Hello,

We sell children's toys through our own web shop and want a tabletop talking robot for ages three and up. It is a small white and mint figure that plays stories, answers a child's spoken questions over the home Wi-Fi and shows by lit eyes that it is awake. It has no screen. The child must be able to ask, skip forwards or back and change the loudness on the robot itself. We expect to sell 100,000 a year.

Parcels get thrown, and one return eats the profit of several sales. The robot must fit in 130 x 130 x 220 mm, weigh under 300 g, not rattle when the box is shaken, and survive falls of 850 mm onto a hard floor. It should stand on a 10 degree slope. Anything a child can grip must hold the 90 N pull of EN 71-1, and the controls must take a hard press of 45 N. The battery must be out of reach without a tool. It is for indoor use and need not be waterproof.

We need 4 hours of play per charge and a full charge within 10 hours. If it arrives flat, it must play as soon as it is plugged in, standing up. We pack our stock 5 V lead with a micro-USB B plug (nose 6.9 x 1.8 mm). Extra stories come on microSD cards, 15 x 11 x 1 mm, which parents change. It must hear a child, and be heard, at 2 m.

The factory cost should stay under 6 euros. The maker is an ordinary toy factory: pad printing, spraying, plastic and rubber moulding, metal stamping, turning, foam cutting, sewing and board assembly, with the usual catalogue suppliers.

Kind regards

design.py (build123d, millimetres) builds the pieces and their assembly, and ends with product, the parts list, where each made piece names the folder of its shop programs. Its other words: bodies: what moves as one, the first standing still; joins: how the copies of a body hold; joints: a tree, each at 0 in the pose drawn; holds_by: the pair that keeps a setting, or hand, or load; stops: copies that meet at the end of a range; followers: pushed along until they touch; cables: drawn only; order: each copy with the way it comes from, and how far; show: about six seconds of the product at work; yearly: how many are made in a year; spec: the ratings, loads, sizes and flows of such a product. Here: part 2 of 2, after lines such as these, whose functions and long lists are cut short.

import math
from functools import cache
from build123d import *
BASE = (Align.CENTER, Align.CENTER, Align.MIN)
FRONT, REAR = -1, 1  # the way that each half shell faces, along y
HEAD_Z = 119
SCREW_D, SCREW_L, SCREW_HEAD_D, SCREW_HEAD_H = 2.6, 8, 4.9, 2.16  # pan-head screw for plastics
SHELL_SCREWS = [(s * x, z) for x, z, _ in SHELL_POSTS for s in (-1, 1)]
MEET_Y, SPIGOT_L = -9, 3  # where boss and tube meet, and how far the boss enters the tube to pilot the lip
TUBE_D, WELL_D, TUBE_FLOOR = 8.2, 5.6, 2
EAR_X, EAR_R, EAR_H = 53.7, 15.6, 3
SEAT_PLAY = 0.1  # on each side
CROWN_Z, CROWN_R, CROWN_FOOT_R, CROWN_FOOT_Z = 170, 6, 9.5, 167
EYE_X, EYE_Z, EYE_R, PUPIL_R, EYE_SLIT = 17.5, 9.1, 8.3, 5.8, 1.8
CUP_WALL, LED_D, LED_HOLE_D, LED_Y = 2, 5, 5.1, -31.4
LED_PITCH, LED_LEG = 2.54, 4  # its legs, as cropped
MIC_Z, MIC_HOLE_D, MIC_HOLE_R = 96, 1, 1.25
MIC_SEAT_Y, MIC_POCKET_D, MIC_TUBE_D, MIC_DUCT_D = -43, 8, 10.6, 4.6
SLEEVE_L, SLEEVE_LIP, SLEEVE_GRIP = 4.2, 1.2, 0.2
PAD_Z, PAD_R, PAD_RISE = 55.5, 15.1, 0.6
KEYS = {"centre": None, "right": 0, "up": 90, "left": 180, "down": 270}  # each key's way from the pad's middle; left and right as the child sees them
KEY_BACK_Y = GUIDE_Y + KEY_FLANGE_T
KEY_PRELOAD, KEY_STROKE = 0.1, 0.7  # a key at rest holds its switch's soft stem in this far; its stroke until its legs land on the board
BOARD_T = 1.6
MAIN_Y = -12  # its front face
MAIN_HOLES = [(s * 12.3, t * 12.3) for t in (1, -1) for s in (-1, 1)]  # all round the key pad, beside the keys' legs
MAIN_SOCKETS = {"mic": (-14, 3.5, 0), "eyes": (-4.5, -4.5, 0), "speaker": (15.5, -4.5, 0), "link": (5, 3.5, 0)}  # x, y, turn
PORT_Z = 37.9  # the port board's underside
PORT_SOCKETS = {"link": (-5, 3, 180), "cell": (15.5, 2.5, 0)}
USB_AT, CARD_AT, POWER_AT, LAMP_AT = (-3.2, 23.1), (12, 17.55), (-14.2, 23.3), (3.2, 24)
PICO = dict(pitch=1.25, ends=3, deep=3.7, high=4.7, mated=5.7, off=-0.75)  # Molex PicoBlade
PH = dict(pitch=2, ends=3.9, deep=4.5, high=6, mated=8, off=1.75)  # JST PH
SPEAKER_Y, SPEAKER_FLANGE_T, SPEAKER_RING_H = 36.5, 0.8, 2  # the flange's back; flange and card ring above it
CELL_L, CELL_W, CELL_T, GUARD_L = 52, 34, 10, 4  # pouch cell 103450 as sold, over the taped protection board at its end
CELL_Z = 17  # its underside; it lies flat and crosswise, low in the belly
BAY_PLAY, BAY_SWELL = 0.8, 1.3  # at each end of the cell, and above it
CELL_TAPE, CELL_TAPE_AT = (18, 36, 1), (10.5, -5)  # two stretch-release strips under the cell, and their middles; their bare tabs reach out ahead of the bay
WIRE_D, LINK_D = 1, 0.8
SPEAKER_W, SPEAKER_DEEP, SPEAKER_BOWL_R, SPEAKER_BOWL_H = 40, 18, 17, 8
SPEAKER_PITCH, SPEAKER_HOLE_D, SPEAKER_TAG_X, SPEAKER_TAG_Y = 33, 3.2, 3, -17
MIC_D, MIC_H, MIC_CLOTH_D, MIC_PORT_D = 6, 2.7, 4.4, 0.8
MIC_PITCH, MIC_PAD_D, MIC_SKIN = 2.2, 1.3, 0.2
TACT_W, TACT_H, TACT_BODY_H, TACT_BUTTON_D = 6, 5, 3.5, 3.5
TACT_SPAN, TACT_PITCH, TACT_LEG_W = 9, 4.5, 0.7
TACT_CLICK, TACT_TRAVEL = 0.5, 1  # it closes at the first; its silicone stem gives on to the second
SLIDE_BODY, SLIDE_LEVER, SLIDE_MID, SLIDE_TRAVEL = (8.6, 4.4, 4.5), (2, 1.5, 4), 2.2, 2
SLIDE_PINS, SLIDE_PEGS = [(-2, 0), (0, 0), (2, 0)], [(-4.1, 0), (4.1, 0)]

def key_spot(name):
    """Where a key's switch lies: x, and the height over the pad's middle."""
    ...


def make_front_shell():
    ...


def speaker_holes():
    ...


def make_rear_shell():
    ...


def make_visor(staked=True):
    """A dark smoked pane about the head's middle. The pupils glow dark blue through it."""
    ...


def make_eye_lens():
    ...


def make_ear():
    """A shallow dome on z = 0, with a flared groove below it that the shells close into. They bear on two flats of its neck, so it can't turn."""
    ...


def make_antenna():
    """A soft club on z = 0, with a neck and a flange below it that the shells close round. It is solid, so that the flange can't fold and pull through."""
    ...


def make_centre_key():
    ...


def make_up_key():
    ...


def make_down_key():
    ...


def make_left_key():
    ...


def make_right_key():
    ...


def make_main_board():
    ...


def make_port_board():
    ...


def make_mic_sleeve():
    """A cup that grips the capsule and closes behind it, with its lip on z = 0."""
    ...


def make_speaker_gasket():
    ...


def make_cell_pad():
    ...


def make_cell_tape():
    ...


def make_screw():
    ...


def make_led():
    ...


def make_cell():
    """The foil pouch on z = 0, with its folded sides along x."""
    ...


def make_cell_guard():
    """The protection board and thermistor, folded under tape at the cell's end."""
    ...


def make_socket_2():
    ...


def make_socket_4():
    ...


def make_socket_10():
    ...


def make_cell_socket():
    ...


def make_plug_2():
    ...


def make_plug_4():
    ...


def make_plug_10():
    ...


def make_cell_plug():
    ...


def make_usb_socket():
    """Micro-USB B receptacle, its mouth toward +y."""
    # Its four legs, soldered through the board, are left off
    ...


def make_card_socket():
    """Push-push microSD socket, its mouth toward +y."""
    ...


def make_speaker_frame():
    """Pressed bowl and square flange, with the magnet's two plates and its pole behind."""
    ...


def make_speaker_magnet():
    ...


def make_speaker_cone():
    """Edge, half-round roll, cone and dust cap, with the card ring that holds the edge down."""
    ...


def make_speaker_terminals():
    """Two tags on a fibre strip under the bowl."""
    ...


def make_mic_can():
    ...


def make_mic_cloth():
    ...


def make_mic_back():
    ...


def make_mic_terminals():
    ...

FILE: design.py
def make_tact_body():
    side, tip = TACT_W / 2, TACT_SPAN / 2
    with BuildPart() as body:
        Box(TACT_W, TACT_W, TACT_BODY_H - 0.4, align=BASE)
        Box(TACT_W - 0.3, TACT_W - 0.3, TACT_BODY_H, align=BASE)  # the steel cover
        with Locations((0, 0, TACT_BODY_H)):
            with GridLocations(TACT_PITCH, TACT_PITCH, 2, 2):
                Cylinder(0.4, 0.2, align=BASE)  # the pegs that rivet it on
            Cylinder(TACT_BUTTON_D / 2 + 0.1, 2 * (TACT_TRAVEL + 1), mode=Mode.SUBTRACT)
        with BuildSketch(*[Plane.XZ.offset(s * TACT_PITCH / 2) for s in (-1, 1)]):
            Polygon((side, 1), (side + 0.4, 1), (side + 0.4, 0), (tip, 0), (tip, 0.3), (side + 0.7, 0.3), (side + 0.7, 1.3), (side, 1.3), align=None)
            mirror(about=Plane.YZ)
        extrude(amount=TACT_LEG_W / 2, both=True)
    return body.part


def make_tact_button():
    with BuildPart() as button:
        with Locations((0, 0, TACT_BODY_H - 0.8)):
            Cylinder(TACT_BUTTON_D / 2, TACT_H - TACT_BODY_H + 0.8, align=BASE)
        chamfer(button.edges().sort_by(Axis.Z)[-1], 0.15)
    return button.part


def make_slide_body():
    long, high, deep = SLIDE_BODY
    with BuildPart() as body:
        with Locations(Location((0, 0, SLIDE_MID), (90, 0, 0))):
            Box(long - 0.4, high - 0.4, deep)
            with Locations((0, 0, 0.4)):
                Box(long, high, deep - 0.8)  # the steel frame folded round the base
            with Locations((0, 0, deep / 2)):
                Box(SLIDE_LEVER[0] + SLIDE_TRAVEL + 0.2, SLIDE_LEVER[1] + 0.2, 2, mode=Mode.SUBTRACT)
        with Locations((0, 0, -1.2)):
            with Locations(*SLIDE_PINS):
                Box(0.6, 0.4, 4)
            with Locations(*SLIDE_PEGS):
                Box(0.3, 1.1, 4)
    return body.part


def make_slide_lever():
    """At the -x end of its travel."""
    with BuildPart() as lever:
        with Locations(Location((-SLIDE_TRAVEL / 2, 0.95 - SLIDE_BODY[2] / 2, SLIDE_MID), (90, 0, 0))):
            Box(*SLIDE_LEVER[:2], SLIDE_LEVER[2] + 0.95, align=BASE)
    return lever.part


# ---------------------------------------------------------------- places

MAIN = Plane((0, MAIN_Y, PAD_Z), x_dir=(-1, 0, 0), z_dir=(0, 1, 0)).location
PORT = Pos(0, 0, PORT_Z)
CELL = Pos(0, 0, CELL_Z)
SPEAKER = Plane((0, SPEAKER_Y, HEAD_Z), x_dir=(-1, 0, 0), z_dir=(0, 1, 0)).location
SLEEVE = Location((0, MIC_SEAT_Y, MIC_Z), (-90, 0, 0))
MIC = Location((0, MIC_SEAT_Y + SLEEVE_LIP + MIC_H, MIC_Z), (90, 0, 0))
LEDS = [Location((s * EYE_X, LED_Y + 1, HEAD_Z + EYE_Z), (90, 0, 0)) for s in (-1, 1)]
SWITCHES = [Location((key_spot(name)[0], MAIN_Y, PAD_Z + key_spot(name)[1]), (90, 0, 90 if name in ("left", "right") else 0)) for name in KEYS]
ON_MAIN = {name: MAIN * Location((x, y, BOARD_T), (0, 0, turn)) for name, (x, y, turn) in MAIN_SOCKETS.items()}
ON_PORT = {name: PORT * Location((x, y, BOARD_T), (0, 0, turn)) for name, (x, y, turn) in PORT_SOCKETS.items()}
POWER = PORT * Location((*POWER_AT, BOARD_T), (0, 0, 180))

if __name__ == "__main__":
    screw, ear, led, pad, tape = make_screw(), make_ear(), make_led(), make_cell_pad(), make_cell_tape()
    switch_body, switch_button = make_tact_body(), make_tact_button()
    socket_2, plug_2, socket_10, plug_10 = make_socket_2(), make_plug_2(), make_socket_10(), make_plug_10()
    assembly = Compound(children=[
        Location() * make_front_shell(),  # Front shell-1
        Location() * make_rear_shell(),  # Rear shell-1
        Pos(0, 0, HEAD_Z) * make_visor(),  # Visor-1
        Pos(0, 0, HEAD_Z) * make_eye_lens(),  # Eye lens-1
        *[place * led for place in LEDS],  # Eye LED
        *[Location((s * (EAR_X + SEAT_PLAY), 0, HEAD_Z), (0, s * 90, 0)) * ear for s in (-1, 1)],  # Ear
        Pos(0, 0, CROWN_Z) * make_antenna(),  # Antenna-1
        Pos(0, 0, PAD_Z) * make_centre_key(),  # Centre key-1
        Pos(0, 0, PAD_Z) * make_right_key(),  # Right key-1
        Pos(0, 0, PAD_Z) * make_up_key(),  # Up key-1
        Pos(0, 0, PAD_Z) * make_left_key(),  # Left key-1
        Pos(0, 0, PAD_Z) * make_down_key(),  # Down key-1
        SLEEVE * make_mic_sleeve(),  # Microphone sleeve-1
        MIC * make_mic_can(),  # Microphone can-1
        MIC * make_mic_cloth(),  # Microphone cloth-1
        MIC * make_mic_back(),  # Microphone back-1
        MIC * make_mic_terminals(),  # Microphone terminals-1
        MAIN * make_main_board(),  # Main board-1
        *[place * switch_body for place in SWITCHES],  # Tactile switch body
        *[place * Pos(0, 0, -KEY_PRELOAD) * switch_button for place in SWITCHES],  # Tactile switch button
        *[ON_MAIN[name] * socket_2 for name in ("mic", "speaker")],  # Two-way socket
        *[ON_MAIN[name] * plug_2 for name in ("mic", "speaker")],  # Two-way plug
        ON_MAIN["eyes"] * make_socket_4(),  # Eye socket-1
        ON_MAIN["eyes"] * make_plug_4(),  # Eye plug-1
        *[on["link"] * socket_10 for on in (ON_MAIN, ON_PORT)],  # Link socket
        *[on["link"] * plug_10 for on in (ON_MAIN, ON_PORT)],  # Link plug
        PORT * make_port_board(),  # Port board-1
        PORT * Pos(*USB_AT, BOARD_T) * make_usb_socket(),  # USB socket-1
        PORT * Pos(*CARD_AT, BOARD_T) * make_card_socket(),  # Card socket-1
        POWER * make_slide_body(),  # Power switch body-1
        POWER * make_slide_lever(),  # Power switch lever-1
        ON_PORT["cell"] * make_cell_socket(),  # Cell socket-1
        ON_PORT["cell"] * make_cell_plug(),  # Cell plug-1
        CELL * make_cell(),  # Cell-1
        CELL * make_cell_guard(),  # Cell protection board-1
        *[CELL * Location((0, s * CELL_W / 2, CELL_T / 2), (-s * 90, 0, 0)) * pad for s in (FRONT, REAR)],  # Cell pad
        *[CELL * Pos(s * CELL_TAPE_AT[0], CELL_TAPE_AT[1], -CELL_TAPE[2]) * tape for s in (-1, 1)],  # Cell tape
        SPEAKER * make_speaker_frame(),  # Speaker frame-1
        SPEAKER * make_speaker_magnet(),  # Speaker magnet-1
        SPEAKER * make_speaker_cone(),  # Speaker cone-1
        SPEAKER * make_speaker_terminals(),  # Speaker terminals-1
        SPEAKER * Pos(0, 0, SPEAKER_RING_H) * make_speaker_gasket(),  # Speaker gasket-1
        *[Location((x, MEET_Y + TUBE_FLOOR, z), (-90, 0, 0)) * screw for x, z in SHELL_SCREWS],  # Shell screw
        *[MAIN * Pos(x, y, BOARD_T) * screw for x, y in MAIN_HOLES],  # Board screw
        *[Location((x, SPEAKER_Y, z), (90, 0, 0)) * screw for x, z in speaker_holes()],  # Speaker screw
    ])


# ---------------------------------------------------------------- product

def made(name, material, finish, **more):
    return {name: {"folder": name.lower().replace(" ", "_"), "material": material, "finish": finish, **more}}


def unit(bought, *parts):
    return {name: {"bought": bought, "material": material, "finish": finish, "grams": grams, **({"flexible": True} if material == "paper" else {})} for name, material, finish, grams in parts}


def copies(name, count):
    return [f"{name}-{k + 1}" for k in range(count)]


def wire(d, colour, *spots):
    """A lead through spots; the first and the last have the way that it runs there."""
    through = []
    for k, spot in enumerate(spots):
        point, way = spot if isinstance(spot, list) else (spot, None)
        if way is None:
            before, after = (Vector(s[0] if isinstance(s, list) else s) for s in (spots[k - 1], spots[k + 1]))
            way = (Vector(point) - before).normalized() + (after - Vector(point)).normalized()
        through.append(["robot", [round(v, 2) for v in Vector(point)], [round(v, 2) for v in Vector(way).normalized()]])
    return {"d": d, "finish": f"{colour} plastic", "through": through}


def contact(place, kind, ways, k):
    """Where wire k leaves its plug."""
    return (place * Pos((k - (ways - 1) / 2) * kind["pitch"], kind["off"], kind["mated"])).position


WHITE, MINT = "#f6f6fa plastic", "#96f0ec plastic"
BACK, AHEAD, UP, DOWN = (0, 1, 0), (0, -1, 0), (0, 0, 1), (0, 0, -1)
KEY_NAMES = [f"{name.capitalize()} key" for name in KEYS]
SPEAKER_PARTS = ["Speaker frame-1", "Speaker magnet-1", "Speaker cone-1", "Speaker terminals-1"]
MIC_PARTS = ["Microphone can-1", "Microphone cloth-1", "Microphone back-1", "Microphone terminals-1"]
MAIN_PLUGS = {"Two-way plug-1": "Two-way socket-1", "Two-way plug-2": "Two-way socket-2", "Eye plug-1": "Eye socket-1", "Link plug-1": "Link socket-1"}
PORT_PLUGS = {"Link plug-2": "Link socket-2", "Cell plug-1": "Cell socket-1"}
PORT_PARTS = ["USB socket-1", "Card socket-1", *PORT_PLUGS.values()]
CELL_FOAMS = [*copies("Cell tape", 2), *copies("Cell pad", 2)]
POLES, CONTACTS = ("red", "black"), "tinned brass in a nylon housing"


def eye_wire(k):
    start, end = contact(ON_MAIN["eyes"], PICO, 4, k), (LEDS[1 - k // 2] * Pos((0.5 - k % 2) * LED_PITCH, 0, -LED_LEG)).position
    return wire(WIRE_D, POLES[k % 2], [start, BACK], [(start.X, 1.5, 57), UP], [(start.X, 1.5, 108), UP], (end.X * 0.7, -9, 124), [end, AHEAD])


def mic_wire(k):
    """Yellow joins pin 1, the bias, to the capsule's plus pad; grey joins pin 2, ground, to the pad that is tied to the can.
    Round the board's edge and along the chin, away from the aerial and the speaker pair. The pair is twisted, and drawn side by side"""
    start, end = contact(ON_MAIN["mic"], PICO, 2, k), (MIC * Pos((k - 0.5) * MIC_PITCH, 0, -MIC_SKIN)).position
    return wire(WIRE_D, ("yellow", "grey")[k], [start, BACK], [(start.X, 0.5, 63.5), UP], [(start.X + 2, 0.5, 76), UP], [(start.X + 7, -12, 84), AHEAD],
                (start.X - 2, -24, 89 + 3 * k), [(end.X, -34, MIC_Z), AHEAD], [end, AHEAD])


def speaker_wire(k):
    """170 long, looped in the head, so that it is plugged in with the halves lying side by side."""
    start, end = contact(ON_MAIN["speaker"], PICO, 2, k), (SPEAKER * Pos((2 * k - 1) * SPEAKER_TAG_X, SPEAKER_TAG_Y, -SPEAKER_BOWL_H - 1.5)).position
    return wire(WIRE_D, POLES[k], [start, BACK], [(start.X, 1.5, 57), UP], [(start.X, 1.5, 80), UP], [(start.X - 5, 3, 140), UP], [(start.X - 5, 9, 146), BACK],
                [(start.X - 5, 15, 140), DOWN], [(start.X - 5, 15, 122), DOWN], (end.X - 8, 16, 104 - 1.5 * k), [end, BACK])


def cell_wire(k):
    start, end = contact(ON_PORT["cell"], PH, 3, k), (CELL * Pos((CELL_L - GUARD_L) / 2, -7 + 1.5 * k, 0.9 * CELL_T)).position
    return wire(WIRE_D, (*POLES, "white")[k], [start, UP], [(start.X, 0, 52), AHEAD], [(start.X, -4.2, 47), DOWN], [(start.X + 1, -4.2, 38), DOWN], [end, DOWN])


def link_wire(k):
    """160 long, folded up into the head, so that it is plugged in with the halves lying side by side."""
    start, end = contact(ON_MAIN["link"], PICO, 10, k), contact(ON_PORT["link"], PICO, 10, k)
    return wire(LINK_D, "red" if k < 2 else "black" if k < 4 else "grey", [start, BACK], [(start.X, 5, 69), UP], [(start.X, 5, 123), UP], [(start.X, 9, 127), BACK],
                [(start.X, 13, 123), DOWN], [(start.X, 13, 66), DOWN], [end, DOWN])


product = {
    "name": "Children's early-education talking robot",
    "yearly": 100000,
    "pieces": {
        **made("Front shell", "ABS", WHITE),
        **made("Rear shell", "ABS", WHITE),
        **made("Visor", "PC", "#050507 plastic", set=True),  # dark smoked
        **made("Eye lens", "PC", "#a4b4ff plastic"),  # milky blue, translucent
        **made("Ear", "ABS", MINT),
        **made("Antenna", "silicone", MINT),  # 70 Shore A
        **{piece: entry for name in KEY_NAMES for piece, entry in made(name, "ABS", MINT).items()},
        **made("Microphone sleeve", "silicone", "black rubber"),
        **made("Speaker gasket", "foam", "black foam"),
        **made("Cell pad", "foam", "black foam"),
        **made("Cell tape", "foam", "white foam"),  # stretch-release, sticky on both sides but for its tab
        **made("Main board", "FR4", "green"),
        **made("Port board", "FR4", "green"),
        "Eye LED": {"bought": "LED 5", "finish": "#3040ff plastic"},
        **unit("electret microphone capsule 6 x 2.7, solder pads, -42 dB", ("Microphone can", "aluminium", "aluminium", 0.16), ("Microphone cloth", "polyester cloth", "black", 0.001),
               ("Microphone back", "glass epoxy board", "green", 0.084), ("Microphone terminals", "tinned copper", "tin", 0.004)),
        **unit(f"tactile switch 6 x 6 x 5, surface mount, silicone stem, 1.6 N, closes at {TACT_CLICK} of {TACT_TRAVEL} mm",
               ("Tactile switch body", "pa6", "black plastic", 0.25), ("Tactile switch button", "silicone", "grey rubber", 0.034)),
        **unit("slide switch SPDT, 8.6 x 4.4, 2 mm travel, lever 4, right angle", ("Power switch body", "zinc steel", "zinc steel", 0.37), ("Power switch lever", "pom", "black plastic", 0.04)),
        **unit("full-range loudspeaker 40 x 40 x 20, 4 ohm, 3 W", ("Speaker frame", "zinc steel", "blackened steel", 18), ("Speaker magnet", "hard ferrite", "black ferrite", 7.8),
               ("Speaker cone", "paper", "black paper", 0.8), ("Speaker terminals", "tinned brass on fibre board", "tin", 0.38)),
        **unit("rechargeable LiPo pouch cell 103450, 3.7 V, 2 Ah, 10 x 34 x 52, with protection board and 10k thermistor",
               ("Cell", "cell in aluminium foil", "aluminium", 33.6), ("Cell protection board", "polyimide tape over a board", "yellow", 0.98)),
        **unit("micro-USB B receptacle, 1.8 A", ("USB socket", "stainless steel", "stainless steel", 0.3)),
        **unit("microSD card socket, push-push", ("Card socket", "stainless steel", "stainless steel", 0.5)),
        **unit("PicoBlade header 1.25 mm, 2 ways, 1 A", ("Two-way socket", CONTACTS, "#f0ead8 plastic", 0.1)),
        **unit("PicoBlade header 1.25 mm, 4 ways, 1 A", ("Eye socket", CONTACTS, "#f0ead8 plastic", 0.15)),
        **unit("PicoBlade header 1.25 mm, 10 ways, 1 A", ("Link socket", CONTACTS, "#f0ead8 plastic", 0.3)),
        **unit("JST PH header 2 mm, 3 ways, 2 A", ("Cell socket", CONTACTS, "#f0ead8 plastic", 0.2)),
        **unit("PicoBlade crimp plug 1.25 mm, 2 ways, 1 A", ("Two-way plug", CONTACTS, "white plastic", 0.05)),
        **unit("PicoBlade crimp plug 1.25 mm, 4 ways, 1 A", ("Eye plug", CONTACTS, "white plastic", 0.08)),
        **unit("PicoBlade crimp plug 1.25 mm, 10 ways, 1 A", ("Link plug", CONTACTS, "white plastic", 0.2)),
        **unit("JST PH crimp plug 2 mm, 3 ways, 2 A", ("Cell plug", CONTACTS, "white plastic", 0.15)),
        **{name: {"bought": f"TAPPING {SCREW_D}x{SCREW_L}"} for name in ("Shell screw", "Board screw", "Speaker screw")},
    },
    "bodies": {
        "robot": ["Front shell-1"],
        **{name.lower(): [f"{name}-1"] for name in KEY_NAMES},
        **{f"{name} button": [f"Tactile switch button-{k + 1}"] for k, name in enumerate(KEYS)},
        "power lever": ["Power switch lever-1"],
    },
    "joins": [
        ["Visor-1", "Eye lens-1", "overmould"],
        ["Visor-1", "Front shell-1", "stake"],
        *[[led, "Front shell-1", "glue"] for led in copies("Eye LED", 2)],  # hot melt
        ["Microphone sleeve-1", "Front shell-1", "press"],
        ["Microphone can-1", "Microphone sleeve-1", "press"],
        *[[foam, "Cell-1", "glue"] for foam in CELL_FOAMS],  # all foams are self-adhesive
        *[[strip, "Rear shell-1", "glue"] for strip in copies("Cell tape", 2)],
        ["Port board-1", "Rear shell-1", "glue"],  # a dab of hot melt at each rail's mouth
        *[[ear, "Rear shell-1", "glue"] for ear in copies("Ear", 2)],  # a dab of hot melt on the flange stops its play
        ["Cell protection board-1", "Cell-1", "glue"],  # taped on, as it is bought
        ["Speaker gasket-1", "Speaker cone-1", "glue"],
        *[[part, "Main board-1", "solder"] for part in (*copies("Tactile switch body", 5), *MAIN_PLUGS.values())],
        *[[part, "Port board-1", "solder"] for part in (*PORT_PARTS, "Power switch body-1")],
        *[[male, female, "press"] for male, female in {**MAIN_PLUGS, **PORT_PLUGS}.items()],  # held by their contacts and friction latches
    ],
    "joints": [
        *[{"name": f"{name} key", "type": "slide", "on": "robot", "moves": f"{name} key", "at": [key_spot(name)[0], KEY_BACK_Y, PAD_Z + key_spot(name)[1]], "axis": BACK, "range": [0, KEY_STROKE]} for name in KEYS],
        *[{"name": f"{name} button", "type": "slide", "on": "robot", "moves": f"{name} button", "at": [key_spot(name)[0], KEY_BACK_Y, PAD_Z + key_spot(name)[1]], "axis": BACK,
           "range": [-KEY_PRELOAD, TACT_TRAVEL - KEY_PRELOAD]} for name in KEYS],
        {"name": "power", "type": "slide", "on": "robot", "moves": "power lever", "at": [*POWER_AT, PORT_Z + BOARD_T + SLIDE_MID], "axis": [-1, 0, 0], "range": [0, SLIDE_TRAVEL],  # on at 0
         "holds_by": ["Power switch lever-1", "Power switch body-1"]},
    ],
    # A key clicks at 0.4, and its legs land on the board at 0.7, before its switch bottoms at 0.9.
    "stops": [{"joint": name.lower(), "at": at, "between": [f"{name}-1", other]} for name in KEY_NAMES for at, other in ((0, "Front shell-1"), (KEY_STROKE, "Main board-1"))],
    "followers": [{"joint": f"{name} button", "between": [f"Tactile switch button-{k + 1}", f"{KEY_NAMES[k]}-1"], "toward": -1} for k, name in enumerate(KEYS)],
    # Rails:
    #   VBUS   5 V, 0.7 A      micro-USB socket -> TP4056 charger (0.3 A, all for the cell) and its red lamp on the port board, and by a Schottky diode -> VIN
    #   +4V2   3.7 V, 1.1 A    cell -> its protection board -> cell lead -> 2 A fuse on the port board -> a MOSFET that VBUS turns off -> VIN
    #   VIN    3.7 or 4.6 V    from the cell, or from USB whenever that is plugged in; the power switch works a second MOSFET, which gives
    #   VSYS   the same, 1.1 A -> two wires of the link -> main board: amplifier, eyes and the regulator for
    #   +3V3   3.3 V, 0.5 A    Wi-Fi module, microphone amplifier, through the link the memory card, and through two RC stages
    #   BIAS   2.8 V, 0.3 mA   the microphone and its amplifier's reference
    # Loads and inputs:
    #   speaker 4 ohm, 0.6 A peak   PAM8302A class-D amplifier   speaker pair, through the neck
    #   two eye LEDs, 7 to 16 mA    MMBT3904 and two resistors   eye pairs, through the neck
    #   microphone                  MCP6001 amplifier -> ADC     microphone pair, through the neck
    #   five keys                   inputs of the module         tracks of the main board
    #   the cell's thermistor       charger, 5 to 45 deg C       white wire of the cell lead
    # Hot melt relieves each lead beside its solder joint, and is not drawn; the long leads are looped into the head as the halves close
    "cables": [*map(eye_wire, range(4)), *map(mic_wire, range(2)), *map(speaker_wire, range(2)), *map(cell_wire, range(3)), *map(link_wire, range(10))],
    "order": [
        {"put": ["Front shell-1"]},
        {"group": "face", "steps": [{"put": ["Eye lens-1"]}, {"put": ["Visor-1"], "from": AHEAD, "travel": 20}]},
        {"put": ["@face"], "from": AHEAD, "travel": 35},
        {"put": copies("Eye LED", 2), "from": BACK, "travel": 45},
        {"group": "microphone", "steps": [{"put": ["Microphone sleeve-1"]}, {"put": MIC_PARTS, "from": BACK, "travel": 10}]},
        {"put": ["@microphone"], "from": BACK, "travel": 50},
        {"put": [f"{name}-1" for name in KEY_NAMES], "from": BACK, "travel": 45},
        {"group": "main board", "steps": [
            {"put": ["Main board-1"]},
            *[{"put": list(pair), "from": AHEAD, "travel": 10} for pair in zip(copies("Tactile switch body", 5), copies("Tactile switch button", 5))],
            {"put": list(MAIN_PLUGS.values()), "from": BACK, "travel": 10}]},
        # The module's program is loaded at the test pads; none is written here
        {"put": ["@main board"], "from": BACK, "travel": 30},
        {"put": copies("Board screw", 4), "from": BACK, "travel": 30},
        {"put": ["Two-way plug-1", "Eye plug-1"], "from": BACK, "travel": 20},
        {"group": "rear half", "steps": [
            {"put": ["Rear shell-1"]},
            {"group": "speaker", "steps": [{"put": SPEAKER_PARTS}, {"put": ["Speaker gasket-1"], "from": BACK, "travel": 10}]},
            {"put": ["@speaker"], "from": AHEAD, "travel": 55},
            {"put": copies("Speaker screw", 4), "from": AHEAD, "travel": 60},
            {"group": "port board", "steps": [
                {"put": ["Port board-1"]},
                {"put": PORT_PARTS, "from": UP, "travel": 10},
                {"put": ["Power switch body-1", "Power switch lever-1"], "from": UP, "travel": 10},
                {"put": ["Link plug-2"], "from": UP, "travel": 10}]},
            {"group": "cell pack", "steps": [
                {"put": ["Cell-1", "Cell protection board-1"]},
                *[{"put": [foam], "from": way, "travel": 10} for foam, way in zip(CELL_FOAMS, (DOWN, DOWN, AHEAD, BACK))]]},
            {"put": ["@cell pack"], "path": [[0, 0, BAY_SWELL / 2], [0, -45, 0]]},  # slid in under the lips, then pressed down on its tape
            {"put": ["@port board"], "from": AHEAD, "travel": 45},
            {"put": ["Antenna-1", *copies("Ear", 2)], "from": AHEAD, "travel": 25},
            {"put": ["Cell plug-1"], "from": UP, "travel": 6}]},
        {"put": ["Two-way plug-2", "Link plug-1"], "from": BACK, "travel": 20},  # with both halves lying open side by side
        # The rear half lies on its back with ears and antenna in its notches, and the front half is lowered onto it
        {"put": ["@rear half"], "from": BACK, "travel": 30},
        {"put": copies("Shell screw", 6), "from": BACK, "travel": 55},
    ],
    "show": [
        {"move": {"power": SLIDE_TRAVEL}, "seconds": 0.4},
        {"move": {"power": 0}, "seconds": 0.4},
        {"light": True, "seconds": 0.8},
        *[{"move": {f"{name} key": at}, "seconds": 0.45} for name in KEYS for at in (KEY_STROKE, 0)],
    ],
    "spec": {
        "grams": 250,  # an estimate
        "size": [113.6, 109, 200], "volts": 3.7, "watts": 1.5, "run_hours": 4,
        "loads": [  # a toy's pull test, and a hard press on a key
            {"on": "Antenna-1", "newtons": 90, "way": UP, "at": [0, 0, CROWN_Z + 20]},
            {"on": "Ear-2", "newtons": 90, "way": [1, 0, 0], "at": [EAR_X + EAR_H, 0, HEAD_Z]},
            {"on": "Visor-1", "newtons": 90, "way": AHEAD, "at": [0, -54, HEAD_Z + EYE_Z]},
            {"joint": "up key", "newtons": 45}],
    },
}
